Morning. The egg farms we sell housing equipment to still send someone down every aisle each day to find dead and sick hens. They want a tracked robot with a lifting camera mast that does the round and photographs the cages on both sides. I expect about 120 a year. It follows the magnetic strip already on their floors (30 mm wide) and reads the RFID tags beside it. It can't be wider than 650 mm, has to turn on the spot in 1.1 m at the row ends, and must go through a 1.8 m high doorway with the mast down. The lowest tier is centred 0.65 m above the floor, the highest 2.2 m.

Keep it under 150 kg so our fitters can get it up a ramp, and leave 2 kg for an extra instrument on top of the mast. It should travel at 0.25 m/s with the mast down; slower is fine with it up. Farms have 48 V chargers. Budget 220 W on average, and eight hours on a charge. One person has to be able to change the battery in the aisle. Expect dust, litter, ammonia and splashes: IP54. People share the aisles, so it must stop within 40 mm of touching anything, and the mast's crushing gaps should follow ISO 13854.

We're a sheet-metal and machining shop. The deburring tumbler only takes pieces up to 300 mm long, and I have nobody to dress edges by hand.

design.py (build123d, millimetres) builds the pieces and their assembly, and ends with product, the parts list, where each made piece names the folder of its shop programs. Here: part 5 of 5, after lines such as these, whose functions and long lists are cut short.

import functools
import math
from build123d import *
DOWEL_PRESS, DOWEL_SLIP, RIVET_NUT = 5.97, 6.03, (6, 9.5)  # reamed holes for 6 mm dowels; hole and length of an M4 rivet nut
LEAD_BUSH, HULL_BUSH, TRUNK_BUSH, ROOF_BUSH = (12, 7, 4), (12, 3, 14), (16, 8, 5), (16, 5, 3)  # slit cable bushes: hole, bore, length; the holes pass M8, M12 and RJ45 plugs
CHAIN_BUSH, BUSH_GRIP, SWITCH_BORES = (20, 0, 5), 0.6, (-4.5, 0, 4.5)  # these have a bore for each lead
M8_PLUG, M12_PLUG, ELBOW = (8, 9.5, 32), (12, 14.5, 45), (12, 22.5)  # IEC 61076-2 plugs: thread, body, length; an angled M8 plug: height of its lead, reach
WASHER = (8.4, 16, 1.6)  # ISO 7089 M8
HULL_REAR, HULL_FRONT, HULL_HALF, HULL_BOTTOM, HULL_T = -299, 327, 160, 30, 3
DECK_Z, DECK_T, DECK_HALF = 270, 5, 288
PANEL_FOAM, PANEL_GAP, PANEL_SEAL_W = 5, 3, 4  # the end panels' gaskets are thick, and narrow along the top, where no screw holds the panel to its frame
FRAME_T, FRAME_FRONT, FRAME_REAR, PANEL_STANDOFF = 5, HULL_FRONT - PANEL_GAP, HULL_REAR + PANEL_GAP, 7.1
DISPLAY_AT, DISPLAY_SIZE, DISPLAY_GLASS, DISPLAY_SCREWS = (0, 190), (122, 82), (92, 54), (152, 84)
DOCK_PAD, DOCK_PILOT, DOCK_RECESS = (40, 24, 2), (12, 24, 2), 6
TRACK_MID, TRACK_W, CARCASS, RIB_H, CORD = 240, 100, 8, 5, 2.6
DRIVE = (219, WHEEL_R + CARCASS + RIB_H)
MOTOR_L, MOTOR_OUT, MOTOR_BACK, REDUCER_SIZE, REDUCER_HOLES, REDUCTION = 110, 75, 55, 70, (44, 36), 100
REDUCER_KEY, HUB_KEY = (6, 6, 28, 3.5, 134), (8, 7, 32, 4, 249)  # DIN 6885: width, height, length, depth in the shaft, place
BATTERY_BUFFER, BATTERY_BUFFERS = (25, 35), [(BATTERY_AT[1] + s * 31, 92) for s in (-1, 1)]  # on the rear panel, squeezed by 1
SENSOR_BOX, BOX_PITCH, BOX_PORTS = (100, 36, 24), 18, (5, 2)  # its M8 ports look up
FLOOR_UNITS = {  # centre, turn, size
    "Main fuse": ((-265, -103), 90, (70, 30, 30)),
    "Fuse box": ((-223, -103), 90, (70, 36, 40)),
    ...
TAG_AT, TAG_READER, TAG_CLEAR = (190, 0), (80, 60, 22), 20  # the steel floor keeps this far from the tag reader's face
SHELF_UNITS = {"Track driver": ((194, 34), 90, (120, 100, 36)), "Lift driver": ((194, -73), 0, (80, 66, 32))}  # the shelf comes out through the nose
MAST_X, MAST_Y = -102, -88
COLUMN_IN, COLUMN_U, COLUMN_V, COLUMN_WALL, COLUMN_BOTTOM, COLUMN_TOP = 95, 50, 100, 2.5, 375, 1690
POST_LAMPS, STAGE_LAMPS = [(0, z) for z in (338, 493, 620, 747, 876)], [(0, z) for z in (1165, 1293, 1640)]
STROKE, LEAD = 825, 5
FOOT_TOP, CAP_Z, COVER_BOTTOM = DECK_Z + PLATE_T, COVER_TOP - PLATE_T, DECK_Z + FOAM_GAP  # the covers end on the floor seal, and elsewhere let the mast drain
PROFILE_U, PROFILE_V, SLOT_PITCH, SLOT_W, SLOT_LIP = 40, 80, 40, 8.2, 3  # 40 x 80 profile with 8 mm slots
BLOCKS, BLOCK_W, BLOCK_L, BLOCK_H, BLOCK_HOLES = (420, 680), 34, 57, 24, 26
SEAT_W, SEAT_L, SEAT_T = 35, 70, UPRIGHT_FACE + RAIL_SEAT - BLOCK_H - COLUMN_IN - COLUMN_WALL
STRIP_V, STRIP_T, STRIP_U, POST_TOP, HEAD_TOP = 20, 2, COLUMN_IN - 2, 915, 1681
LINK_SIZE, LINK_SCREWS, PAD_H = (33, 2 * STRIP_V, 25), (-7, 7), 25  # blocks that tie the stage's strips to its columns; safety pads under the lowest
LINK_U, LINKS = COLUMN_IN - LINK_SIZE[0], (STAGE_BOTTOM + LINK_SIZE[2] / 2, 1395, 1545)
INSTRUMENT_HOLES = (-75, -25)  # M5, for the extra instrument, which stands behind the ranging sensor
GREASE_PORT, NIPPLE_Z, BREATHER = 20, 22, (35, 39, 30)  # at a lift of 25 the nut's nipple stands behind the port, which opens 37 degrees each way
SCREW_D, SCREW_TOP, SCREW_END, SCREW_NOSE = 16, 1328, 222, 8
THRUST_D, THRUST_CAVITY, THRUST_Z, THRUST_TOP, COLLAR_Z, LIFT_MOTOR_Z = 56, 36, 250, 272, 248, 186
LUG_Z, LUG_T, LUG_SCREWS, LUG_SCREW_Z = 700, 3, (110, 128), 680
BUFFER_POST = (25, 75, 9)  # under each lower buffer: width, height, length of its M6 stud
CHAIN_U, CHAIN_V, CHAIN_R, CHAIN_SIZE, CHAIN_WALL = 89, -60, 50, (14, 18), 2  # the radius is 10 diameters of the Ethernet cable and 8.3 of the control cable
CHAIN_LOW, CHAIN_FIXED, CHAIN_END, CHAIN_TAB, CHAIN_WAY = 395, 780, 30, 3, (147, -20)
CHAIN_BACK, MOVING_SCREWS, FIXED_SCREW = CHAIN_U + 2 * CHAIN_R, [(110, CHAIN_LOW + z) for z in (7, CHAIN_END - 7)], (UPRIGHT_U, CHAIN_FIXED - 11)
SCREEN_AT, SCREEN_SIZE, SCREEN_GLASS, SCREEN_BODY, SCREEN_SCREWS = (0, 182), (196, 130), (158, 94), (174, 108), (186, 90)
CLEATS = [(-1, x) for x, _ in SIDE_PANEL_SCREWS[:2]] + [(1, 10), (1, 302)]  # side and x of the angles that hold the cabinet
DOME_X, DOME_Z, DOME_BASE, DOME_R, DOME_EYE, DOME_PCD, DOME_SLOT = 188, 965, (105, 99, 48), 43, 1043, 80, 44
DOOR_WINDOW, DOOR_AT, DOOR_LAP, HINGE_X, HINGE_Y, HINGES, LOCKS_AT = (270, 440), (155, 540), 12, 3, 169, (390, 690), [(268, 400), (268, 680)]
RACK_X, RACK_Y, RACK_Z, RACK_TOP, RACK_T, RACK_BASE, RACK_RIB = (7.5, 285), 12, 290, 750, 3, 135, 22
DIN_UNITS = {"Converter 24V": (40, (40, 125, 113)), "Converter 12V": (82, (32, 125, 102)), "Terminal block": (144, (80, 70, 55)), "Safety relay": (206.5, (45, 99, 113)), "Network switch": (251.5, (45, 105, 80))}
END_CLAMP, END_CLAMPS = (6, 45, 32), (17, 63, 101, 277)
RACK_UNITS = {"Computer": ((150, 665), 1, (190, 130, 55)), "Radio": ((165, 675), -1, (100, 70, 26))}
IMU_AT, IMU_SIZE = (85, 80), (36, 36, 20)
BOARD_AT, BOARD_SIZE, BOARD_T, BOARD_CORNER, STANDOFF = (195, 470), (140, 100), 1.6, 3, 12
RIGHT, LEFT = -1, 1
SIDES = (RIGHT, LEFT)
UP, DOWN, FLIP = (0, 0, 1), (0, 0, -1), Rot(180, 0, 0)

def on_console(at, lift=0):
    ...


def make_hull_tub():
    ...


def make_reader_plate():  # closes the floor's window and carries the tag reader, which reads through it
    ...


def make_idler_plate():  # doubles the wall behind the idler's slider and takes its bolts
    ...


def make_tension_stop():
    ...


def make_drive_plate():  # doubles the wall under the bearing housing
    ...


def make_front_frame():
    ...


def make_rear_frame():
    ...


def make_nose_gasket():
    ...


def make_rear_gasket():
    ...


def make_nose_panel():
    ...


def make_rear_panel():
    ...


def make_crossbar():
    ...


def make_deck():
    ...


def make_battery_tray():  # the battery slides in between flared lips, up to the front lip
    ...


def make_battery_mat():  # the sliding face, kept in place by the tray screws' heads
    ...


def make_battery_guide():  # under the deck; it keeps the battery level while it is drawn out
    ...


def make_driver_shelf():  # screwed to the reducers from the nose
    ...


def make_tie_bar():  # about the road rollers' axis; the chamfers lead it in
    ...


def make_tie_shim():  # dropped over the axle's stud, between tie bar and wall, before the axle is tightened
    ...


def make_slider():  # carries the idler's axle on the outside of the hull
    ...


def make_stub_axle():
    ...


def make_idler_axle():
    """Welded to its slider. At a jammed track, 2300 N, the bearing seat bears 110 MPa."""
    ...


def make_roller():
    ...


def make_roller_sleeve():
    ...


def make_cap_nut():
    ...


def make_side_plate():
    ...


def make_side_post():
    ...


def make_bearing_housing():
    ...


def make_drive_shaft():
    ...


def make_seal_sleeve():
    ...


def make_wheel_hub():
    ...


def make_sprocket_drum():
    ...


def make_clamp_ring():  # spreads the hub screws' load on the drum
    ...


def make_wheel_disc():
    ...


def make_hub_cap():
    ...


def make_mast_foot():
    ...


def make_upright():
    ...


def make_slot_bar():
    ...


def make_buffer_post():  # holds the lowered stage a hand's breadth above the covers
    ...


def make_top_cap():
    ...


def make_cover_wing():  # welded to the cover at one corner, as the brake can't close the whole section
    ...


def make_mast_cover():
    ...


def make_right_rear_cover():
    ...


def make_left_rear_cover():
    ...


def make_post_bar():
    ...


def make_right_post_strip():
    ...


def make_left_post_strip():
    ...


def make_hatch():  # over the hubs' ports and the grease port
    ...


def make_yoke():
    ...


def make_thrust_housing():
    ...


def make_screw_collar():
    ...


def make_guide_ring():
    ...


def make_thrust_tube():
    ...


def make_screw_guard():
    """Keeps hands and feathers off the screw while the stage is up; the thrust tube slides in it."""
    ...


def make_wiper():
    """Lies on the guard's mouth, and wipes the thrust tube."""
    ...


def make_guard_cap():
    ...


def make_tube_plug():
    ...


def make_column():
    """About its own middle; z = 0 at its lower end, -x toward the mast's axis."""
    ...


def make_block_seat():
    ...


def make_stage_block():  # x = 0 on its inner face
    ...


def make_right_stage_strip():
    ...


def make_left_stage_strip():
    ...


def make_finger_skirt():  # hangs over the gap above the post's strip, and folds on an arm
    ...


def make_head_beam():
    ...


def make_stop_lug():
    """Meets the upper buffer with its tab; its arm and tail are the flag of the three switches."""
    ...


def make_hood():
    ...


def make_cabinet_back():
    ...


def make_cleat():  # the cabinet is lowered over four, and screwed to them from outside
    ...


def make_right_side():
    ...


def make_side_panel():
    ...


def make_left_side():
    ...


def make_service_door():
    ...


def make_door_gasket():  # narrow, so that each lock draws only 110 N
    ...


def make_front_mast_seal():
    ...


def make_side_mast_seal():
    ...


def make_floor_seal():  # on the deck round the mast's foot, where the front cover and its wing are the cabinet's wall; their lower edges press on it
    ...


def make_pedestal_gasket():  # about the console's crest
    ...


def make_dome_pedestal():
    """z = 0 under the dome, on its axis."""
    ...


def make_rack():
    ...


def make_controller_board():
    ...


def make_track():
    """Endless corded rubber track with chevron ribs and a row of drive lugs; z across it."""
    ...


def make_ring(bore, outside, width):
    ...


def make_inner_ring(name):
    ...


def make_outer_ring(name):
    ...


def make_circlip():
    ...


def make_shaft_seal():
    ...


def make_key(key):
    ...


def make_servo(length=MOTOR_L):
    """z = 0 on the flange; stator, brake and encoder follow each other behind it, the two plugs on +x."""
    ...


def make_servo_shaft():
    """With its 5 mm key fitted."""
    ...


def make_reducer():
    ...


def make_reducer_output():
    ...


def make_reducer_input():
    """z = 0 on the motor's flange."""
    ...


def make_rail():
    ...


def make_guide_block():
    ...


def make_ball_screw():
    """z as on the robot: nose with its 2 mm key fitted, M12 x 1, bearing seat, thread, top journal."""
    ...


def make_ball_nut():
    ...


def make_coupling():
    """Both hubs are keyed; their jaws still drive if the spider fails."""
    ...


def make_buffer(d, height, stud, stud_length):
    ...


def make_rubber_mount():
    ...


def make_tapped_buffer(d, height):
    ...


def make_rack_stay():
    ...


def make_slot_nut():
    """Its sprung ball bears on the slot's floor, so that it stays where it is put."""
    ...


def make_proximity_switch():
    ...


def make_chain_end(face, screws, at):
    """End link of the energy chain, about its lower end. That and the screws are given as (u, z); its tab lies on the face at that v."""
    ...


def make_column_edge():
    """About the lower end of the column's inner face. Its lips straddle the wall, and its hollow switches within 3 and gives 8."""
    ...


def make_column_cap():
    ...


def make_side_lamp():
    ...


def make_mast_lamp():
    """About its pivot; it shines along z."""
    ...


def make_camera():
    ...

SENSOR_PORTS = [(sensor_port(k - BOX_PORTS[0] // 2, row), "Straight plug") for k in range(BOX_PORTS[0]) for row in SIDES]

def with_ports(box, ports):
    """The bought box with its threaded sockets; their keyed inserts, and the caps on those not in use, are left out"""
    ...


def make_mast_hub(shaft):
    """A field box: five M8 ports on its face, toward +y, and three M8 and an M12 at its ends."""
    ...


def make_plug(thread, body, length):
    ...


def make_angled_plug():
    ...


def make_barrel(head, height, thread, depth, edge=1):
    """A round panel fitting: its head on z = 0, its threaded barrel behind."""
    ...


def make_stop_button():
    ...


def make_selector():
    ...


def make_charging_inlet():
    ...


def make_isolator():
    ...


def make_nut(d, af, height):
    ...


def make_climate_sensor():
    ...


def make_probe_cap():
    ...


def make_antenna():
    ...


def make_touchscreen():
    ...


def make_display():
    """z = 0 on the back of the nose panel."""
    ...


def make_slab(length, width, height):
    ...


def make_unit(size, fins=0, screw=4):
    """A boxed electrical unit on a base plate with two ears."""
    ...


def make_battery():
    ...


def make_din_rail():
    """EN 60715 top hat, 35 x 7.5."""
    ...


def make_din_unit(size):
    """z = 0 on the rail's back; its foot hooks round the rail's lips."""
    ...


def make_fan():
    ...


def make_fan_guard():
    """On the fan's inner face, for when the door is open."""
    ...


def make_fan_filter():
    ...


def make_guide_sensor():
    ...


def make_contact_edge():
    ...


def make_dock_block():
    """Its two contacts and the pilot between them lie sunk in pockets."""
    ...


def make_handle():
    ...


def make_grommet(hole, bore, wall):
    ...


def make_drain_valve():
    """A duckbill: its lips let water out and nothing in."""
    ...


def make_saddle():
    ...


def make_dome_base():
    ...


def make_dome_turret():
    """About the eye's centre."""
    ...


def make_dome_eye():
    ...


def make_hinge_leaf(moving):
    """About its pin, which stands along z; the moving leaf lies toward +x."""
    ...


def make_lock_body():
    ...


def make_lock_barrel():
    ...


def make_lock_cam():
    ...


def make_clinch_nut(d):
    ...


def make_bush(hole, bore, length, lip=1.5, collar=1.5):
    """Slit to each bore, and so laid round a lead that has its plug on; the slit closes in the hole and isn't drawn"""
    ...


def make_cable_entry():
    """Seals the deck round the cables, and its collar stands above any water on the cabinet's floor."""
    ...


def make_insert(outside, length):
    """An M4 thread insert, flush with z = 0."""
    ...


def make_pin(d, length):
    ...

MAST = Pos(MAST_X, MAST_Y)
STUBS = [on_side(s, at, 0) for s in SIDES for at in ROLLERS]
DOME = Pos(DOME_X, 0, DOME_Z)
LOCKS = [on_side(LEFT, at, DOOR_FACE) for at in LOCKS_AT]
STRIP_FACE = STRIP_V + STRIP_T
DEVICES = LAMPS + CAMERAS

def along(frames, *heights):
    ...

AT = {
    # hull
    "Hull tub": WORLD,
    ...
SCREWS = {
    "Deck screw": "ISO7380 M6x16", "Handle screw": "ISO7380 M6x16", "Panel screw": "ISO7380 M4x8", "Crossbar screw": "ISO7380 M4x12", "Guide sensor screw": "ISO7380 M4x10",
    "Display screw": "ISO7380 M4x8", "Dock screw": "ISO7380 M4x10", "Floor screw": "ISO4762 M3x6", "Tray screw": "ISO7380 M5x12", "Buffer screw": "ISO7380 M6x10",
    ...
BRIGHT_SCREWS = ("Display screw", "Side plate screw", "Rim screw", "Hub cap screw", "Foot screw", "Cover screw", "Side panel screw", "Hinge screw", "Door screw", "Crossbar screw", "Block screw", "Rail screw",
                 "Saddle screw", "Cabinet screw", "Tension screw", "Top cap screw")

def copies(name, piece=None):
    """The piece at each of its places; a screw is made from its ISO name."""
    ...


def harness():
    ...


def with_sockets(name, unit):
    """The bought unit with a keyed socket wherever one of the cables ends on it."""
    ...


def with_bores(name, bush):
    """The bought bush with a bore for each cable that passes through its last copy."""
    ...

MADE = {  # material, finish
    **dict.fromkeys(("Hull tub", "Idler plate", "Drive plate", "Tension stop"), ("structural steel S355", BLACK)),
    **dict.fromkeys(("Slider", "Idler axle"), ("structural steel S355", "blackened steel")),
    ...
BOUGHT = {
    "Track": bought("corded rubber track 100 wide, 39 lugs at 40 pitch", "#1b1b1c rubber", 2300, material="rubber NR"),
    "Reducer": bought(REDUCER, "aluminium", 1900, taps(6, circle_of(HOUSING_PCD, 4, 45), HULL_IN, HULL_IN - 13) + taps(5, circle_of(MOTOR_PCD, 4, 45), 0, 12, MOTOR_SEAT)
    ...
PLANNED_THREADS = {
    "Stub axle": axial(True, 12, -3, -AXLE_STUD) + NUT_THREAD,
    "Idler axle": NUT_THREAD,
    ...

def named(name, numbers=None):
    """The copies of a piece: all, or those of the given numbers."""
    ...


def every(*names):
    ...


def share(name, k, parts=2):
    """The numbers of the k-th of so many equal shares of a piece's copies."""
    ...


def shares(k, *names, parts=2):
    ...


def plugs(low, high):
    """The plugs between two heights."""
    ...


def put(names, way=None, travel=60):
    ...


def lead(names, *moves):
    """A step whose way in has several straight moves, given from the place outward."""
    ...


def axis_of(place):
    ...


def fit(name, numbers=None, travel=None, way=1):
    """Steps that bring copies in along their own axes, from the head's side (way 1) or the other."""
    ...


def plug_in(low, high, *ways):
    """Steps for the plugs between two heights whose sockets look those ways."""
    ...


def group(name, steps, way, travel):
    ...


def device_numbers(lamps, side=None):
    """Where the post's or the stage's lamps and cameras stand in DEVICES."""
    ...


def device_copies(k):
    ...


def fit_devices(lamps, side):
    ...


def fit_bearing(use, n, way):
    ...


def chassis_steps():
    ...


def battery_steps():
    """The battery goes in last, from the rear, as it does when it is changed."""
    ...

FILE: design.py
def mast_steps():
    motor = [put(["Lift motor-1", "Lift motor shaft-1"]), *fit("Lift coupling", travel=30), *fit("Coupling screw")]
    frame = [
        put("Mast foot-1"), *fit("Trunk bush", travel=10), *fit("Chain bush", travel=10), *fit("Upright", travel=20), *fit("Upright screw", range(1, 5)), *fit("Cover nut", travel=12),
        put(named("Slot bar"), UP, 1260), *fit("Rail", travel=20), *fit("Rail screw", travel=30),
        *[put([f"Slot nut-{n}" for n in level], UP, 1260) for level in ((1, 2, 9, 12), (3, 4, 10), (5, 6), (7, 8, 11))],
        *fit("Lift switch", travel=20), *fit("Switch screw"), put("Fixed chain end-1", (0, 1, 0), 20), *fit("Fixed chain screw"), *fit("Buffer post", travel=15), *fit("Low buffer", travel=15), *fit("Post bar", travel=20), *fit("Post bar screw"),
        put(["Ball screw-1", "Ball nut-1"], UP, 80), fit_bearing("Thrust", 1, DOWN), fit_bearing("Thrust", 2, DOWN), put("Thrust housing-1", DOWN, 90), *fit("Thrust housing screw"), put("Screw collar-1", DOWN, 75),
        *fit("Screw locknut", travel=70), *group("lift motor", motor, DOWN, 60), *fit("Motor screw", share("Motor screw", 2, 3)),
        *group("screw guide", [put("Guide ring-1"), fit_bearing("Guide", 1, DOWN)], UP, 20), *fit("Guide washer", travel=10), *fit("Guide screw"), *fit("Thrust tube", travel=1020), *fit("Tube plug", travel=20),
        *fit("Screw guard", travel=1405), *fit("Breather", travel=1275), *fit("Wiper", travel=425), *fit("Guard cap", travel=435),
    ]

    def column(k):
        """Each column goes onto its own rail; the strips join the two afterwards, and so take up what the rails are out."""
        n, out = k + 1, (-1 if k else 1, 0, 0)
        steps = [put(f"Column-{n}"), *fit("Rivet nut", share("Rivet nut", k), 12), put(shares(k, "Block seat"), out, 60), put(shares(k, "Guide block"), out, 30), *fit("Block screw", share("Block screw", k)),
                 put(shares(k, "Stage block"), (-out[0], 0, 0), 20), *fit("Stage block screw", share("Stage block screw", k)), *fit("Safety pad", n, 20),
                 put(f"Stop lug-{n}", (0, out[0], 0), 20), *fit("Lug screw", share("Lug screw", k)), *fit("Column cap", n, 20), *fit("Column edge", n, 15, -1), *fit("Column bush", n, 10)]
        return group(f"column {n}", steps + ([put("Moving chain end-1", (0, 1, 0), 20), *fit("Moving chain screw")] if k else []), UP, 1320)

    def strips(level, lamps):
        """Both strips of the post (0) or the stage (1); the straight plugs go in before the left strip, the angled ones through its window."""
        n, steps, heights = level + 1, [], ((DECK_Z, POST_TOP), (POST_TOP, HEAD_TOP))[level]
        for k, side in enumerate(SIDES):
            name = f"{('Right', 'Left')[k]} {('post', 'stage')[level]} strip"
            more = [] if k else [put([f"Mast hub-{n}", f"Lamp box-{n}"], (0, 1, 0), 20), *fit("Mast hub screw", share("Mast hub screw", level)), *plug_in(*heights, UP, DOWN)]
            more += fit("Finger skirt", k + 1, 30, -side) if level else []
            steps += [{"group": name.lower(), "steps": [put(name + "-1"), *fit_devices(lamps, side), *more]}, lead(["@" + name.lower()], (0, 10 * side, 0), (0, 0, 10), (0, 80 * side, 0))]
        return steps + [*plug_in(*heights, (0, 1, 0)), put(f"Hatch-{n}", (0, 1, 0), 40)]

    return [
        *group("mast frame", frame, UP, 200), *fit("Foot screw"), *strips(0, POST_LAMPS), *fit("Post strip screw"),
        *column(0), *column(1), put("Head beam-1", UP, 40), *fit("Plug screw"), *fit("Ranging sensor", travel=25), *strips(1, STAGE_LAMPS), *fit("Stage strip screw"),
        *[step for n in (1, 2) for step in group(f"top cap {n}", [put(f"Top cap-{n}"), *fit("High buffer", n, 15)], UP, 185)], *fit("Upright screw", range(5, 9)), *fit("Head screw"),
        put("Floor seal-1", UP, 15), *group("front cover", [put("Mast cover-1"), put("Cover wing-1", (0, 1, 0), 60)], UP, 1445),
        *[lead([f"{name} rear cover-1"], (0, 0, 5), (0, 50 * side, 0), (-200, 0, 0)) for name, side in zip(("Right", "Left"), SIDES)], *fit("Cover screw"), *fit("Top cap screw"),
    ]


def cabinet_steps():
    rack = [
        put("Rack-1"), *fit("Rack nut", travel=8), *fit("Standoff", travel=20, way=-1), *fit("DIN rail", travel=20), *fit("DIN rail screw"),
        *[put(clamp, (1, 0, 0), RACK_X[1] - x) for clamp, x in zip(named("End clamp"), END_CLAMPS)], *[put(unit, (0, 1, 0), 20) for unit in every(*DIN_UNITS)],
        put("Rack stay-1", (-1, 0, 0), 20), *fit("Stay nut", travel=15),
        *fit("Computer", travel=20), *fit("Radio", travel=20), *fit("Inertial sensor", travel=20), *fit("Unit screw"), *fit("Controller board", travel=20), *fit("Board screw"),
    ]
    console = axis_of(on_console((0, 0)))
    dome = [put("Dome pedestal-1"), *fit("Pedestal insert", travel=12), put(every("Dome base", "Dome turret", "Dome eye"), UP, 20), *fit("Dome screw")]
    shell = [
        put("Hood-1"), put("Cabinet back-1", (-1, 0, 0), 40), put("Right side-1", (0, -1, 0), 20), put("Left side-1", (0, 1, 0), 20), *fit("Cabinet nut", range(1, 9), 8),
        put(["Touchscreen-1", "Screen glass-1"], console, 40), *fit("Screen screw"), *fit("Stop button", 2), *fit("Mode selector"), *fit("Sounder"), *fit("Release switch"), *fit("Button nut", range(6, 10), 40),
        *fit("Sonar", (3, 4)), *fit("Barrel nut", (3, 4), 30), lead(["Climate sensor-1"], (-40, 0, 0), (0, 0, -500)), *fit("Probe cap", travel=20), *fit("Antenna", travel=20), *fit("Antenna nut", travel=15),
        *fit("Vent nut", travel=8), *group("fan", [put("Fan-1"), *fit("Fan guard", travel=10), *fit("Fan guard screw")], (1, 0, 0), 20),
        *fit("Fan filter", travel=20), *fit("Fan screw"), *fit("Vent screw"), *fit("Pedestal gasket", travel=10), *group("dome", dome, console, 20), *fit("Pedestal screw"), *fit("Roof bush", travel=10),
    ]
    door = [put("Service door-1"), *fit("Cabinet nut", range(9, 13), 8), put(every("Lock body", "Lock barrel"), (0, 1, 0), 30), *fit("Barrel nut", (5, 6), 20),
            *fit("Lock cam", travel=10, way=-1), *fit("Lock washer", travel=10, way=-1), *fit("Lock screw")]
    return [
        *[step for n in range(1, len(CLEATS) + 1) for step in group(f"cleat {n}", [put(f"Cleat-{n}"), *fit("Cleat nut", n, 8)], UP, 20)], *fit("Cleat screw"),
        put("Front mast seal-1", (1, 0, 0), 10), put("Side mast seal-1", (0, 1, 0), 10), *fit("Rubber mount", travel=15), *group("rack", rack, UP, 30), *fit("Rack screw"),
        {"group": "cabinet", "steps": shell}, lead(["@cabinet"], (2, 0, 0), (0, 0, 45), (0, 2, 0), (0, 0, 455), (400, 0, 0)), *fit("Cabinet screw"), *fit("Stay screw"),
        put("Door gasket-1", (0, 1, 0), 20), {"group": "door", "steps": door}, lead(["@door"], (-9, 0, 0), (0, 40, 0)), put(every("Fixed leaf", "Door leaf"), (0, 1, 0), 20), *fit("Hinge screw"), *fit("Door screw"),
        put("Side panel-1", (0, -1, 0), 20), *fit("Side panel screw"),
    ]


def hinge(name, on, place, **more):
    return {"name": name, "type": "hinge", "on": on, "moves": name, "at": tuple(place.position), "axis": axis_of(place), **more}


def pressed(first, second):
    """The first copies, shared out evenly, are pressed into or onto the second."""
    return [[copy, second[k * len(second) // len(first)], "press"] for k, copy in enumerate(first)]


if __name__ == "__main__":
    assembly = Compound(children=[
        *copies("Hull tub", make_hull_tub()),  # Hull tub
        *copies("Front frame", make_front_frame()),  # Front frame
        *copies("Rear frame", make_rear_frame()),  # Rear frame
        *copies("Idler plate", make_idler_plate()),  # Idler plate
        *copies("Drive plate", make_drive_plate()),  # Drive plate
        *copies("Tension stop", make_tension_stop()),  # Tension stop
        *copies("Drain valve", make_drain_valve()),  # Drain valve
        *copies("Panel standoff", make_ring(4, PANEL_STANDOFF, FRAME_T + PANEL_GAP)),  # Panel standoff
        *copies("Nose gasket", make_nose_gasket()),  # Nose gasket
        *copies("Rear gasket", make_rear_gasket()),  # Rear gasket
        *copies("Deck nut", make_clinch_nut(6)),  # Deck nut
        *copies("Deck", make_deck()),  # Deck
        *copies("Deck screw"),  # Deck screw
        *copies("Foot nut", make_clinch_nut(8)),  # Foot nut
        *copies("Mount nut", make_clinch_nut(6)),  # Mount nut
        *copies("Handle", make_handle()),  # Handle
        *copies("Handle screw"),  # Handle screw
        *copies("Signal entry", with_bores("Signal entry", make_cable_entry())),  # Signal entry
        *copies("Power entry", with_bores("Power entry", make_cable_entry())),  # Power entry
        *copies("Nose panel", make_nose_panel()),  # Nose panel
        *copies("Rear panel", make_rear_panel()),  # Rear panel
        *copies("Panel screw"),  # Panel screw
        *copies("Crossbar", make_crossbar()),  # Crossbar
        *copies("Crossbar screw"),  # Crossbar screw
        *copies("Hull bush", make_bush(*HULL_BUSH)),  # Hull bush
        *copies("Wall grommet", make_grommet(*HULL_BUSH[:2], HULL_T)),  # Wall grommet
        *copies("Trunk bush", make_bush(*TRUNK_BUSH)),  # Trunk bush
        *copies("Switch bush", with_bores("Switch bush", make_bush(TRUNK_BUSH[0], 0, TRUNK_BUSH[2]))),  # Switch bush
        *copies("Chain bush", with_bores("Chain bush", make_bush(*CHAIN_BUSH))),  # Chain bush
        *copies("Column bush", with_bores("Column bush", make_bush(*CHAIN_BUSH))),  # Column bush
        *copies("Straight plug", make_plug(*M8_PLUG)),  # Straight plug
        *copies("Angled plug", make_angled_plug()),  # Angled plug
        *copies("Trunk plug", make_plug(*M12_PLUG)),  # Trunk plug
        *copies("Guide sensor", make_guide_sensor()),  # Guide sensor
        *copies("Guide sensor screw"),  # Guide sensor screw
        *copies("Contact edge", make_contact_edge()),  # Contact edge
        *copies("Status display", make_display()),  # Status display
        *copies("Display glass", make_slab(*DISPLAY_GLASS, 1)),  # Display glass
        *copies("Display screw"),  # Display screw
        *copies("Stop button", make_stop_button()),  # Stop button
        *copies("Lit button", make_barrel(25, 3, 22, 27)),  # Lit button
        *copies("Charging inlet", make_charging_inlet()),  # Charging inlet
        *copies("Isolator", make_isolator()),  # Isolator
        *copies("Button nut", make_nut(22, 26, 4)),  # Button nut
        *copies("Sonar", make_barrel(23, 3, 18, 22)),  # Sonar
        *copies("Barrel nut", make_nut(18, 22, 4)),  # Barrel nut
        *copies("Dock block", make_dock_block()),  # Dock block
        *copies("Dock contact", make_slab(*DOCK_PAD)),  # Dock contact
        *copies("Dock pilot", make_slab(*DOCK_PILOT)),  # Dock pilot
        *copies("Dock screw"),  # Dock screw
        *copies("Track driver", with_sockets("Track driver", make_unit(SHELF_UNITS["Track driver"][2]))),  # Track driver
        *copies("Lift driver", with_sockets("Lift driver", make_unit(SHELF_UNITS["Lift driver"][2]))),  # Lift driver
        *copies("Contactor", with_sockets("Contactor", make_unit(FLOOR_UNITS["Contactor"][2], screw=3))),  # Contactor
        *copies("Main fuse", with_sockets("Main fuse", make_unit(FLOOR_UNITS["Main fuse"][2], screw=3))),  # Main fuse
        *copies("Fuse box", with_sockets("Fuse box", make_unit(FLOOR_UNITS["Fuse box"][2], screw=3))),  # Fuse box
        *copies("Charge relay", with_sockets("Charge relay", make_unit(FLOOR_UNITS["Charge relay"][2], screw=3))),  # Charge relay
        *copies("Rear sensor box", with_ports(make_unit(SENSOR_BOX, screw=3), SENSOR_PORTS)),  # Rear sensor box
        *copies("Front sensor box", with_ports(make_unit(SENSOR_BOX, screw=3), SENSOR_PORTS)),  # Front sensor box
        *copies("Reader plate", make_reader_plate()),  # Reader plate
        *copies("Tag reader", with_sockets("Tag reader", make_unit(TAG_READER, screw=3))),  # Tag reader
        *copies("Reader screw"),  # Reader screw
        *copies("Reader nut", make_nut(3, 5.5, 2.4)),  # Reader nut
        *copies("Floor screw"),  # Floor screw
        *copies("Driver shelf", make_driver_shelf()),  # Driver shelf
        *copies("Shelf nut", make_clinch_nut(4)),  # Shelf nut
        *copies("Driver screw"),  # Driver screw
        *copies("Shelf screw"),  # Shelf screw
        *copies("Cable saddle", make_saddle()),  # Cable saddle
        *copies("Saddle screw"),  # Saddle screw
        *copies("Battery tray", make_battery_tray()),  # Battery tray
        *copies("Tray screw"),  # Tray screw
        *copies("Battery mat", make_battery_mat()),  # Battery mat
        *copies("Battery", with_sockets("Battery", make_battery())),  # Battery
        *copies("Battery guide", make_battery_guide()),  # Battery guide
        *copies("Battery guide screw"),  # Battery guide screw
        *copies("Battery buffer", make_tapped_buffer(*BATTERY_BUFFER)),  # Battery buffer
        *copies("Buffer screw"),  # Buffer screw
        *copies("Tie bar", make_tie_bar()),  # Tie bar
        *copies("Tie shim", make_tie_shim()),  # Tie shim
        *copies("Slider", make_slider()),  # Slider
        *copies("Idler axle", make_idler_axle()),  # Idler axle
        *copies("Slider washer", make_ring(*WASHER)),  # Slider washer
        *copies("Slider bolt"),  # Slider bolt
        *copies("Tension screw"),  # Tension screw
        *copies("Tension nut", make_nut(8, 13, 6.8)),  # Tension nut
        *copies("Stub axle", make_stub_axle()),  # Stub axle
        *copies("Roller", make_roller()),  # Roller
        *copies("Roller bearing inner", make_inner_ring("6004")),  # Roller bearing inner
        *copies("Roller bearing outer", make_outer_ring("6004")),  # Roller bearing outer
        *copies("Roller sleeve", make_roller_sleeve()),  # Roller sleeve
        *copies("Cap nut", make_cap_nut()),  # Cap nut
        *copies("Track", make_track()),  # Track
        *copies("Side post", make_side_post()),  # Side post
        *copies("Inner post screw"),  # Inner post screw
        *copies("Side plate", make_side_plate()),  # Side plate
        *copies("Side plate screw"),  # Side plate screw
        *copies("Side lamp", make_side_lamp()),  # Side lamp
        *copies("Side lamp screw"),  # Side lamp screw
        *copies("Reducer", make_reducer()),  # Reducer
        *copies("Reducer output", make_reducer_output()),  # Reducer output
        *copies("Reducer input", make_reducer_input()),  # Reducer input
        *copies("Track motor", make_servo()),  # Track motor
        *copies("Track motor shaft", make_servo_shaft()),  # Track motor shaft
        *copies("Motor screw"),  # Motor screw
        *copies("Bearing housing", make_bearing_housing()),  # Bearing housing
        *copies("Housing screw"),  # Housing screw
        *copies("Drive shaft", make_drive_shaft()),  # Drive shaft
        *copies("Drive bearing inner", make_inner_ring("6205")),  # Drive bearing inner
        *copies("Drive bearing outer", make_outer_ring("6205")),  # Drive bearing outer
        *copies("Circlip", make_circlip()),  # Circlip
        *copies("Seal sleeve", make_seal_sleeve()),  # Seal sleeve
        *copies("Shaft seal", make_shaft_seal()),  # Shaft seal
        *copies("Reducer key", make_key(REDUCER_KEY)),  # Reducer key
        *copies("Hub key", make_key(HUB_KEY)),  # Hub key
        *copies("Wheel hub", make_wheel_hub()),  # Wheel hub
        *copies("Sprocket drum", make_sprocket_drum()),  # Sprocket drum
        *copies("Clamp ring", make_clamp_ring()),  # Clamp ring
        *copies("Hub screw"),  # Hub screw
        *copies("Wheel disc", make_wheel_disc()),  # Wheel disc
        *copies("Rim screw"),  # Rim screw
        *copies("Hub cap", make_hub_cap()),  # Hub cap
        *copies("Hub cap screw"),  # Hub cap screw
        *copies("Mast foot", make_mast_foot()),  # Mast foot
        *copies("Foot screw"),  # Foot screw
        *copies("Foot dowel", make_pin(6, 14)),  # Foot dowel
        *copies("Upright", make_upright()),  # Upright
        *copies("Upright screw"),  # Upright screw
        *copies("Slot bar", make_slot_bar()),  # Slot bar
        *copies("Rail", make_rail()),  # Rail
        *copies("Rail screw"),  # Rail screw
        *copies("Slot nut", make_slot_nut()),  # Slot nut
        *copies("Cover nut", make_insert(*RIVET_NUT)),  # Cover nut
        *copies("Lift switch", make_proximity_switch()),  # Lift switch
        *copies("Switch screw"),  # Switch screw
        *copies("Fixed chain end", make_chain_end(-PROFILE_V / 2, [FIXED_SCREW], (CHAIN_BACK, CHAIN_FIXED))),  # Fixed chain end
        *copies("Fixed chain screw"),  # Fixed chain screw
        *copies("Buffer post", make_buffer_post()),  # Buffer post
        *copies("Low buffer", make_buffer(25, BLOCKS[0] - SEAT_L / 2 - FOOT_TOP - BUFFER_POST[1], 6, 9)),  # Low buffer
        *copies("Top cap", make_top_cap()),  # Top cap
        *copies("High buffer", make_buffer(15, CAP_Z - LUG_Z - STROKE, 4, 9)),  # High buffer
        *copies("Mast cover", make_mast_cover()),  # Mast cover
        *copies("Cover wing", make_cover_wing()),  # Cover wing
        *copies("Right rear cover", make_right_rear_cover()),  # Right rear cover
        *copies("Left rear cover", make_left_rear_cover()),  # Left rear cover
        *copies("Cover screw"),  # Cover screw
        *copies("Top cap screw"),  # Top cap screw
        *copies("Floor seal", make_floor_seal()),  # Floor seal
        *copies("Post bar", make_post_bar()),  # Post bar
        *copies("Post bar screw"),  # Post bar screw
        *copies("Right post strip", make_right_post_strip()),  # Right post strip
        *copies("Left post strip", make_left_post_strip()),  # Left post strip
        *copies("Hatch", make_hatch()),  # Hatch
        *copies("Post strip screw"),  # Post strip screw
        *copies("Mast hub", make_mast_hub(1)),  # Mast hub
        *copies("Lamp box", make_mast_hub(-1)),  # Lamp box
        *copies("Mast hub screw"),  # Mast hub screw
        *copies("Mast lamp", make_mast_lamp()),  # Mast lamp
        *copies("Cage camera", make_camera()),  # Cage camera
        *copies("Yoke", make_yoke()),  # Yoke
        *copies("Yoke nut", make_clinch_nut(3)),  # Yoke nut
        *copies("Lead bush", make_bush(*LEAD_BUSH)),  # Lead bush
        *copies("Pivot screw"),  # Pivot screw
        *copies("Yoke screw"),  # Yoke screw
        *copies("Ball screw", make_ball_screw()),  # Ball screw
        *copies("Ball nut", make_ball_nut()),  # Ball nut
        *copies("Thrust housing", make_thrust_housing()),  # Thrust housing
        *copies("Thrust housing screw"),  # Thrust housing screw
        *copies("Thrust bearing inner", make_inner_ring("7001")),  # Thrust bearing inner
        *copies("Thrust bearing outer", make_outer_ring("7001")),  # Thrust bearing outer
        *copies("Screw collar", make_screw_collar()),  # Screw collar
        *copies("Screw locknut", make_nut(12, 18, 6)),  # Screw locknut
        *copies("Lift coupling", make_coupling()),  # Lift coupling
        *copies("Coupling screw"),  # Coupling screw
        *copies("Lift motor", make_servo()),  # Lift motor
        *copies("Lift motor shaft", make_servo_shaft()),  # Lift motor shaft
        *copies("Guide bearing inner", make_inner_ring("698")),  # Guide bearing inner
        *copies("Guide bearing outer", make_outer_ring("698")),  # Guide bearing outer
        *copies("Guide ring", make_guide_ring()),  # Guide ring
        *copies("Guide screw"),  # Guide screw
        *copies("Guide washer", make_ring(4.3, 9, 0.8)),  # Guide washer
        *copies("Thrust tube", make_thrust_tube()),  # Thrust tube
        *copies("Tube plug", make_tube_plug()),  # Tube plug
        *copies("Screw guard", make_screw_guard()),  # Screw guard
        *copies("Wiper", make_wiper()),  # Wiper
        *copies("Guard cap", make_guard_cap()),  # Guard cap
        *copies("Breather", make_ring(*BREATHER)),  # Breather
        *copies("Column", make_column()),  # Column
        *copies("Column cap", make_column_cap()),  # Column cap
        *copies("Column edge", make_column_edge()),  # Column edge
        *copies("Rivet nut", make_insert(*RIVET_NUT)),  # Rivet nut
        *copies("Guide block", make_guide_block()),  # Guide block
        *copies("Block seat", make_block_seat()),  # Block seat
        *copies("Block screw"),  # Block screw
        *copies("Stop lug", make_stop_lug()),  # Stop lug
        *copies("Lug screw"),  # Lug screw
        *copies("Moving chain end", make_chain_end(-COLUMN_V / 2, MOVING_SCREWS, (CHAIN_U, CHAIN_LOW))),  # Moving chain end
        *copies("Moving chain screw"),  # Moving chain screw
        *copies("Stage block", make_stage_block()),  # Stage block
        *copies("Stage block screw"),  # Stage block screw
        *copies("Safety pad", make_slab(LINK_SIZE[0], 2 * STRIP_FACE, PAD_H)),  # Safety pad
        *copies("Right stage strip", make_right_stage_strip()),  # Right stage strip
        *copies("Left stage strip", make_left_stage_strip()),  # Left stage strip
        *copies("Stage strip screw"),  # Stage strip screw
        *copies("Finger skirt", make_finger_skirt()),  # Finger skirt
        *copies("Head beam", make_head_beam()),  # Head beam
        *copies("Head screw"),  # Head screw
        *copies("Plug screw"),  # Plug screw
        *copies("Ranging sensor", make_barrel(24, 20, 12, 20, 3)),  # Ranging sensor
        *copies("Hood", make_hood()),  # Hood
        *copies("Cabinet back", make_cabinet_back()),  # Cabinet back
        *copies("Right side", make_right_side()),  # Right side
        *copies("Left side", make_left_side()),  # Left side
        *copies("Cleat", make_cleat()),  # Cleat
        *copies("Cleat nut", make_clinch_nut(4)),  # Cleat nut
        *copies("Cleat screw"),  # Cleat screw
        *copies("Cabinet screw"),  # Cabinet screw
        *copies("Cabinet nut", make_clinch_nut(4)),  # Cabinet nut
        *copies("Side panel", make_side_panel()),  # Side panel
        *copies("Side panel screw"),  # Side panel screw
        *copies("Front mast seal", make_front_mast_seal()),  # Front mast seal
        *copies("Side mast seal", make_side_mast_seal()),  # Side mast seal
        *copies("Door gasket", make_door_gasket()),  # Door gasket
        *copies("Service door", make_service_door()),  # Service door
        *copies("Fixed leaf", make_hinge_leaf(0)),  # Fixed leaf
        *copies("Door leaf", make_hinge_leaf(1)),  # Door leaf
        *copies("Hinge screw"),  # Hinge screw
        *copies("Door screw"),  # Door screw
        *copies("Lock body", make_lock_body()),  # Lock body
        *copies("Lock barrel", make_lock_barrel()),  # Lock barrel
        *copies("Lock cam", make_lock_cam()),  # Lock cam
        *copies("Lock screw"),  # Lock screw
        *copies("Lock washer", make_ring(4.3, 12, 0.8)),  # Lock washer
        *copies("Touchscreen", make_touchscreen()),  # Touchscreen
        *copies("Screen glass", make_slab(*SCREEN_GLASS, 1)),  # Screen glass
        *copies("Screen screw"),  # Screen screw
        *copies("Mode selector", make_selector()),  # Mode selector
        *copies("Release switch", make_selector()),  # Release switch
        *copies("Sounder", make_barrel(40, 24, 22, 30, 6)),  # Sounder
        *copies("Climate sensor", make_climate_sensor()),  # Climate sensor
        *copies("Probe cap", make_probe_cap()),  # Probe cap
        *copies("Antenna", make_antenna()),  # Antenna
        *copies("Antenna nut", make_nut(6, 10, 3.2)),  # Antenna nut
        *copies("Fan", make_fan()),  # Fan
        *copies("Fan filter", make_fan_filter()),  # Fan filter
        *copies("Fan guard", make_fan_guard()),  # Fan guard
        *copies("Fan guard screw"),  # Fan guard screw
        *copies("Vent nut", make_clinch_nut(4)),  # Vent nut
        *copies("Vent screw"),  # Vent screw
        *copies("Fan screw"),  # Fan screw
        *copies("Pedestal gasket", make_pedestal_gasket()),  # Pedestal gasket
        *copies("Roof bush", make_bush(*ROOF_BUSH)),  # Roof bush
        *copies("Dome pedestal", make_dome_pedestal()),  # Dome pedestal
        *copies("Pedestal insert", make_insert(5, 8)),  # Pedestal insert
        *copies("Pedestal screw"),  # Pedestal screw
        *copies("Dome base", make_dome_base()),  # Dome base
        *copies("Dome turret", make_dome_turret()),  # Dome turret
        *copies("Dome eye", make_dome_eye()),  # Dome eye
        *copies("Dome screw"),  # Dome screw
        *copies("Rubber mount", make_rubber_mount()),  # Rubber mount
        *copies("Rack", make_rack()),  # Rack
        *copies("Rack nut", make_clinch_nut(4)),  # Rack nut
        *copies("Rack screw"),  # Rack screw
        *copies("Rack stay", make_rack_stay()),  # Rack stay
        *copies("Stay nut", make_nut(6, 10, 5.2)),  # Stay nut
        *copies("Stay screw"),  # Stay screw
        *copies("DIN rail", make_din_rail()),  # DIN rail
        *copies("DIN rail screw"),  # DIN rail screw
        *copies("Converter 24V", with_sockets("Converter 24V", make_din_unit(DIN_UNITS["Converter 24V"][1]))),  # Converter 24V
        *copies("Converter 12V", with_sockets("Converter 12V", make_din_unit(DIN_UNITS["Converter 12V"][1]))),  # Converter 12V
        *copies("Terminal block", with_sockets("Terminal block", make_din_unit(DIN_UNITS["Terminal block"][1]))),  # Terminal block
        *copies("Safety relay", with_sockets("Safety relay", make_din_unit(DIN_UNITS["Safety relay"][1]))),  # Safety relay
        *copies("Network switch", with_sockets("Network switch", make_din_unit(DIN_UNITS["Network switch"][1]))),  # Network switch
        *copies("End clamp", make_din_unit(END_CLAMP)),  # End clamp
        *copies("Computer", with_sockets("Computer", make_unit(RACK_UNITS["Computer"][2], 16))),  # Computer
        *copies("Radio", with_sockets("Radio", make_unit(RACK_UNITS["Radio"][2]))),  # Radio
        *copies("Inertial sensor", with_sockets("Inertial sensor", make_unit(IMU_SIZE))),  # Inertial sensor
        *copies("Unit screw"),  # Unit screw
        *copies("Standoff", make_ring(3, 4.2, STANDOFF)),  # Standoff
        *copies("Controller board", make_controller_board()),  # Controller board
        *copies("Board screw"),  # Board screw
    ])

    TRACKS = ("right track", "left track")
    product = {
        "name": "Tracked hen-house inspection robot",
        "yearly": 120,

        "pieces": {
            **{name: {"folder": name.lower().replace(" ", "_"), "material": material, "finish": finish, **({"threads": PLANNED_THREADS[name]} if name in PLANNED_THREADS else {})} for name, (material, finish) in MADE.items()},
            **{name: {"bought": size, "finish": "stainless steel" if name in BRIGHT_SCREWS else "blackened steel"} for name, size in SCREWS.items()},
            **BOUGHT,
        },
        "bodies": {
            "frame": ["Hull tub-1"],
            **{track: shares(k, "Drive shaft", "Drive bearing inner", "Seal sleeve", "Reducer key", "Hub key", "Reducer output", "Wheel hub", "Sprocket drum", "Clamp ring", "Hub screw", "Wheel disc", "Rim screw", "Hub cap", "Hub cap screw") for k, track in enumerate(TRACKS)},
            **{track + " rotor": shares(k, "Track motor shaft", "Reducer input") for k, track in enumerate(TRACKS)},
            **{f"roller {k + 1}": shares(k, "Roller", "Roller bearing outer", parts=6) for k in range(6)},
            "stage": every("Column", "Column cap", "Column edge", "Column bush", "Rivet nut", "Guide block", "Block seat", "Block screw", "Stop lug", "Lug screw", "Moving chain end", "Moving chain screw", "Right stage strip", "Left stage strip", "Stage strip screw",
                           "Stage block", "Stage block screw", "Safety pad", "Finger skirt", "Head beam", "Head screw", "Plug screw", "Ranging sensor", "Tube plug", "Thrust tube", "Ball nut")
                     + shares(1, "Mast hub", "Lamp box", "Mast hub screw", "Hatch") + plugs(POST_TOP, HEAD_TOP) + [copy for k in device_numbers(STAGE_LAMPS) for copy in device_copies(k)],
            "lift screw": every("Ball screw", "Thrust bearing inner", "Screw collar", "Screw locknut", "Lift coupling", "Coupling screw", "Lift motor shaft", "Guide bearing inner", "Guide washer", "Guide screw"),
            "screw guide": ["Guide bearing outer-1", "Guide ring-1"],
            "pan": ["Dome turret-1"],
            "tilt": ["Dome eye-1"],
            "door": every("Service door", "Door leaf", "Door screw", "Lock body") + named("Cabinet nut", range(9, 13)) + named("Barrel nut", (5, 6)),
            **{f"lock {k + 1}": shares(k, "Lock barrel", "Lock cam", "Lock washer", "Lock screw") for k in (0, 1)},
        },
        "joins": [
            # MIG fillets on the hull and round the idler axles; TIG corner seams on the cabinet and the front mast cover, dressed.
            # Deck, the road axles' shoulders, tag reader and its plate, mast foot, cabinet, side panel and dome base are bedded on a bead of sealant, which isn't drawn
            # Antennas, buttons, sensors and displays are sold with their panel seals, which aren't drawn
            *[[piece, "Hull tub-1", "weld"] for piece in every("Front frame", "Rear frame", "Idler plate", "Drive plate", "Tension stop")], *[[f"Idler axle-{n}", f"Slider-{n}", "weld"] for n in (1, 2)],
            *[[piece, "Hood-1", "weld"] for piece in ("Cabinet back-1", "Right side-1", "Left side-1")], ["Cabinet back-1", "Left side-1", "weld"],
            ["Cover wing-1", "Mast cover-1", "weld"],
            # Clinch nuts and standoffs hold by a knurl and an undercut into which the sheet flows; these aren't drawn
            *pressed(named("Deck nut"), ["Hull tub-1"]), *pressed(named("Foot dowel"), ["Deck-1"]), *pressed(every("Standoff", "Rack nut"), ["Rack-1"]),
            *pressed(every("Foot nut", "Mount nut"), ["Deck-1"]), *pressed(named("Panel standoff"), ["Front frame-1", "Rear frame-1"]), *pressed(named("Yoke nut"), named("Yoke")),
            *pressed(named("Shelf nut"), ["Driver shelf-1"]), *pressed(named("Cleat nut"), named("Cleat")),
            *pressed(named("Pedestal insert"), ["Dome pedestal-1"]),  # knurled, and melted in hot
            *pressed(named("Vent nut"), ["Cabinet back-1"]), *pressed(named("Cabinet nut", range(1, 5)), ["Right side-1"]), *pressed(named("Cabinet nut", range(5, 9)), ["Left side-1"]), *pressed(named("Cabinet nut", range(9, 13)), ["Service door-1"]),
            *pressed(named("Roller bearing outer"), named("Roller")), *pressed(named("Drive bearing inner"), named("Drive shaft")), *pressed(named("Shaft seal"), named("Bearing housing")),
            ["Guide bearing outer-1", "Guide ring-1", "snap"], *pressed(named("Column cap"), named("Column")),
            *[[nut, f"Column-{k + 1}", "crimp"] for k in (0, 1) for nut in shares(k, "Rivet nut")], *[[nut, "Upright-1", "crimp"] for nut in named("Cover nut")],
            *pressed(named("Hull bush"), ["Front frame-1", "Rear frame-1"]), *pressed(every("Trunk bush", "Chain bush"), ["Mast foot-1"]), *pressed(named("Column bush"), named("Column")),
            *pressed(every("Switch bush", "Signal entry", "Power entry"), ["Deck-1"]), ["Roof bush-1", "Hood-1", "press"], ["Drain valve-1", "Hull tub-1", "press"], ["Breather-1", "Screw guard-1", "press"],
            *[[f"Lead bush-{k + 1}", f"{'Right' if side == RIGHT else 'Left'} {'post' if at[1] < POST_TOP else 'stage'} strip-1", "press"] for k, (side, at, _) in enumerate(DEVICES)],
            *[[name + "-1", "DIN rail-1", "snap"] for name in DIN_UNITS], *[[clamp, "DIN rail-1", "clamp"] for clamp in named("End clamp")],
            ["Screen glass-1", "Touchscreen-1", "glue"], ["Display glass-1", "Status display-1", "glue"],
            *[[contact, "Dock block-1", "glue"] for contact in every("Dock contact", "Dock pilot")],  # the block is sold with its contacts moulded in
            *[[f"Contact edge-{n}", f"Crossbar-{n}", "glue"] for n in (1, 2)], ["Door gasket-1", "Left side-1", "glue"], ["Nose gasket-1", "Front frame-1", "glue"], ["Rear gasket-1", "Rear frame-1", "glue"],
            ["Finger skirt-1", "Right stage strip-1", "glue"], ["Finger skirt-2", "Left stage strip-1", "glue"], ["Screw guard-1", "Mast foot-1", "glue"], ["Guard cap-1", "Screw guard-1", "glue"],
            *[[f"Safety pad-{k + 1}", f"Stage block-{k * len(LINKS) + 1}", "glue"] for k in (0, 1)], *[[f"Column edge-{n}", f"Column-{n}", "glue"] for n in (1, 2)],
            ["Front mast seal-1", "Mast cover-1", "glue"], ["Side mast seal-1", "Cover wing-1", "glue"], ["Floor seal-1", "Deck-1", "glue"], ["Pedestal gasket-1", "Hood-1", "glue"],
        ],
        "joints": [
            *[hinge(track, "frame", Pos(DRIVE[0], s * TRACK_MID, DRIVE[1]) * Rot(-90, 0, 0)) for s, track in zip(SIDES, TRACKS)],
            *[hinge(track + " rotor", "frame", place) for track, place in zip(TRACKS, AT["Track motor"])],
            *[hinge(f"roller {k + 1}", "frame", Pos(place.position) * Rot(-90, 0, 0)) for k, place in enumerate(along(STUBS, TRACK_MID))],
            {"name": "lift", "type": "slide", "on": "frame", "moves": "stage", "at": (MAST_X, MAST_Y, BLOCKS[1]), "axis": UP, "range": [0, STROKE]},
            hinge("lift screw", "frame", MAST * Pos(0, 0, THRUST_TOP - 8)),
            hinge("screw guide", "lift screw", MAST * Pos(0, 0, SCREW_TOP + 3)),
            hinge("pan", "frame", DOME * Pos(0, 0, DOME_BASE[2]), range=[-177.5, 177.5]),
            hinge("tilt", "pan", AT["Dome eye"][0] * Rot(90, 0, 0), range=[-10, 80]),
            hinge("door", "frame", Pos(HINGE_X, HINGE_Y, DOOR_AT[1]), range=[0, 180], after={"lock 1": 90, "lock 2": 90}),
            *[hinge(f"lock {n}", "door", place, range=[0, 90], holds_by=[f"Lock body-{n}", f"Lock barrel-{n}"]) for n, place in enumerate(LOCKS, 1)],
        ],
        "stops": [{"joint": "lift", "at": 0, "between": ["Block seat-1", "Low buffer-1"]}, {"joint": "lift", "at": STROKE, "between": ["Stop lug-1", "High buffer-1"]}],
        "couples": [
            *[{"follows": track + " rotor", "drive": track, "ratio": -REDUCTION * s, "between": [f"Reducer input-{k + 1}", f"Reducer output-{k + 1}"], "unit": True} for k, (s, track) in enumerate(zip(SIDES, TRACKS))],
            *[{"follows": f"roller {k + 1}", "drive": TRACKS[k // 3], "between": [f"Roller-{k + 1}", f"Sprocket drum-{k // 3 + 1}"], "belt": f"Track-{k // 3 + 1}"} for k in range(6)],
            {"follows": "lift screw", "drive": "lift", "ratio": -360 / LEAD, "between": ["Ball screw-1", "Ball nut-1"], "unit": True},
        ],
        #   A stop takes 20 ms and a ramp of 3.5 m/s2, or 19 mm; the edge has switched after 8, and gives 25 more.
        #   With the stage off its home switch, or an echo within 0.5 m, the speed is 0.15 m/s and the ramp 1.5 m/s2: 11 mm, and under half of the 3.5 m/s2 that lifts the tracks with the stage right up.
        # Lift: 600 rpm x 5 mm = 50 mm/s, and the driver's limit of 0.25 N m gives 280 N; the stage and its payload weigh 135 N.
        #   Going down the driver only brakes, so the stage presses with no more than its weight. It stops within 2 mm of a pad's or a column edge's signal.
        "drives": [
            *[{"joint": track, "by": [f"Track motor-{k + 1}", f"Track motor shaft-{k + 1}"], "rated": 50, "peak": 120, "speed": 150, "brake": True} for k, track in enumerate(TRACKS)],
            {"joint": "lift", "by": ["Lift motor-1", "Lift motor shaft-1"], "rated": 280, "peak": 280, "speed": 50, "brake": True},
            {"joint": "pan", "by": ["Dome base-1", "Dome turret-1"], "rated": 0.2, "peak": 0.3, "speed": 60},
            {"joint": "tilt", "by": ["Dome turret-1", "Dome eye-1"], "rated": 0.2, "peak": 0.3, "speed": 40},
        ],
        "tools": [{"on": "Head beam-1", "at": (MAST_X + sum(INSTRUMENT_HOLES) / 2, MAST_Y, HEAD_TOP), "payload_kg": 2}],
        "rolls": {"along": [1, 0, 0], "wheels": [[track, f"Sprocket drum-{k + 1}"] for k, track in enumerate(TRACKS)]},  # the drums run on the tracks, and the tracks on the floor
        # 48 V, 40 A, on 6 mm2: battery > 40 A main fuse > isolator > fuse box > contactor > track driver (2 x 5.5 A, 2 x 15 A peak) > lift driver (2.2 A at its limit).
        #   Each motor has one cable for phases (1 mm2) and 24 V brake and one for its encoder, both to its driver. The three lift switches go to the lift driver.
        # Charging, 20 A, on 2.5 mm2: inlet or dock > charge relay > 25 A fuse in the fuse box > isolator > main fuse > battery.
        #   The charger's pilot closes the relay, and its diodes pass nothing outward: the contacts are dead off the dock. A charger also wakes a flat robot.
        #   The charge relay tells the rear box that the dock has made contact, and the box opens it before the robot leaves. A plug in the inlet opens an input of the safety relay.
        #   The battery's management gives charge, current and temperature on RS-485, at the rear box. The robot goes home at 25 %, and at 10 % parks and sheds all but board and
        #   safety relay, so that the pack keeps days of 24 V for the key switch; after that the hand charger on the inlet gives it.
        # 48 V, 10 A fuse in the fuse box, on 1.5 mm2 > terminal block > the two converters.
        # 24 V, 10 A: controller board, safety relay, network switch (PoE to radio and dome), logic and brakes of both drivers (3 x 0.3 A), sensor boxes, hubs and lamp boxes.
        #   Front box: status display, guide sensor, tag reader, and the bus on to the rear box: guide sensor, two sonars, side lamps, battery, charge relay.
        #   Board: CAN to both drivers, RS-485 to both boxes, outputs for lamps, fan and sounder, inputs for selector, front sonars, climate, inertial and ranging sensors, and the safety relay's state.
        #   Post: a hybrid cable to the hub (cameras), and one to the lamp box (two strings of five lamps, 1.7 A).
        #   Stage, through the energy chain: an Ethernet cable to the hub (cameras), and an eight-core control cable, fused 2 A, to the lamp box, which only breaks its cores out:
        #   24 V and 0 V (lamps, hub, ranging sensor: 1.5 A), the lamps' switched return (two strings of three, 1 A), the ranging signal, and a pair for each sensing loop.
        # 12 V, 10 A: computer, and through it the touchscreen.
        # Stop circuit, none of it on the board: both stop buttons (two channels each), both contact edges, and the stage's front and rear loops (each a pad and a column edge
        #   in series, ended by 8.2 kOhm; lamp box > control cable > terminal block) > safety relay. It starts the drivers' stop ramp, and after 0.15 s opens both torque-off
        #   channels and the contactor, whose mirror contact it reads before a reset; the brakes close. Logic and encoders keep their 24 V.
        #   Both lit buttons are wired to the safety relay, which lights them. Pressed and let go, either resets it. Held, it overrides a pressed edge or pad, never a stop button,
        #   for 5 s at most: the relay enables the drivers and tells the board which is pressed, and the robot creeps away from it at 0.05 m/s, or the stage rises.
        #   The key switch opens the track brakes, torque off, for pushing.
        "cables": harness(),
        "order": chassis_steps() + mast_steps() + cabinet_steps() + battery_steps(),
        "show": [
            {"move": {"roll": 400, "pan": -60}, "seconds": 2},
            {"light": True, "seconds": 0.3},
            {"move": {"lift": STROKE, "pan": 70, "tilt": 45}, "seconds": 3},
            {"move": {"roll": 750, "pan": -90, "tilt": 10}, "seconds": 2.5},
            {"move": {"lift": 0, "pan": 0, "tilt": 0}, "seconds": 2.5},
        ],
        "spec": {"grams": 120000, "size": [None, 580, 1701], "volts": 48, "watts": 220, "run_hours": 8, "ip": 54},
    }
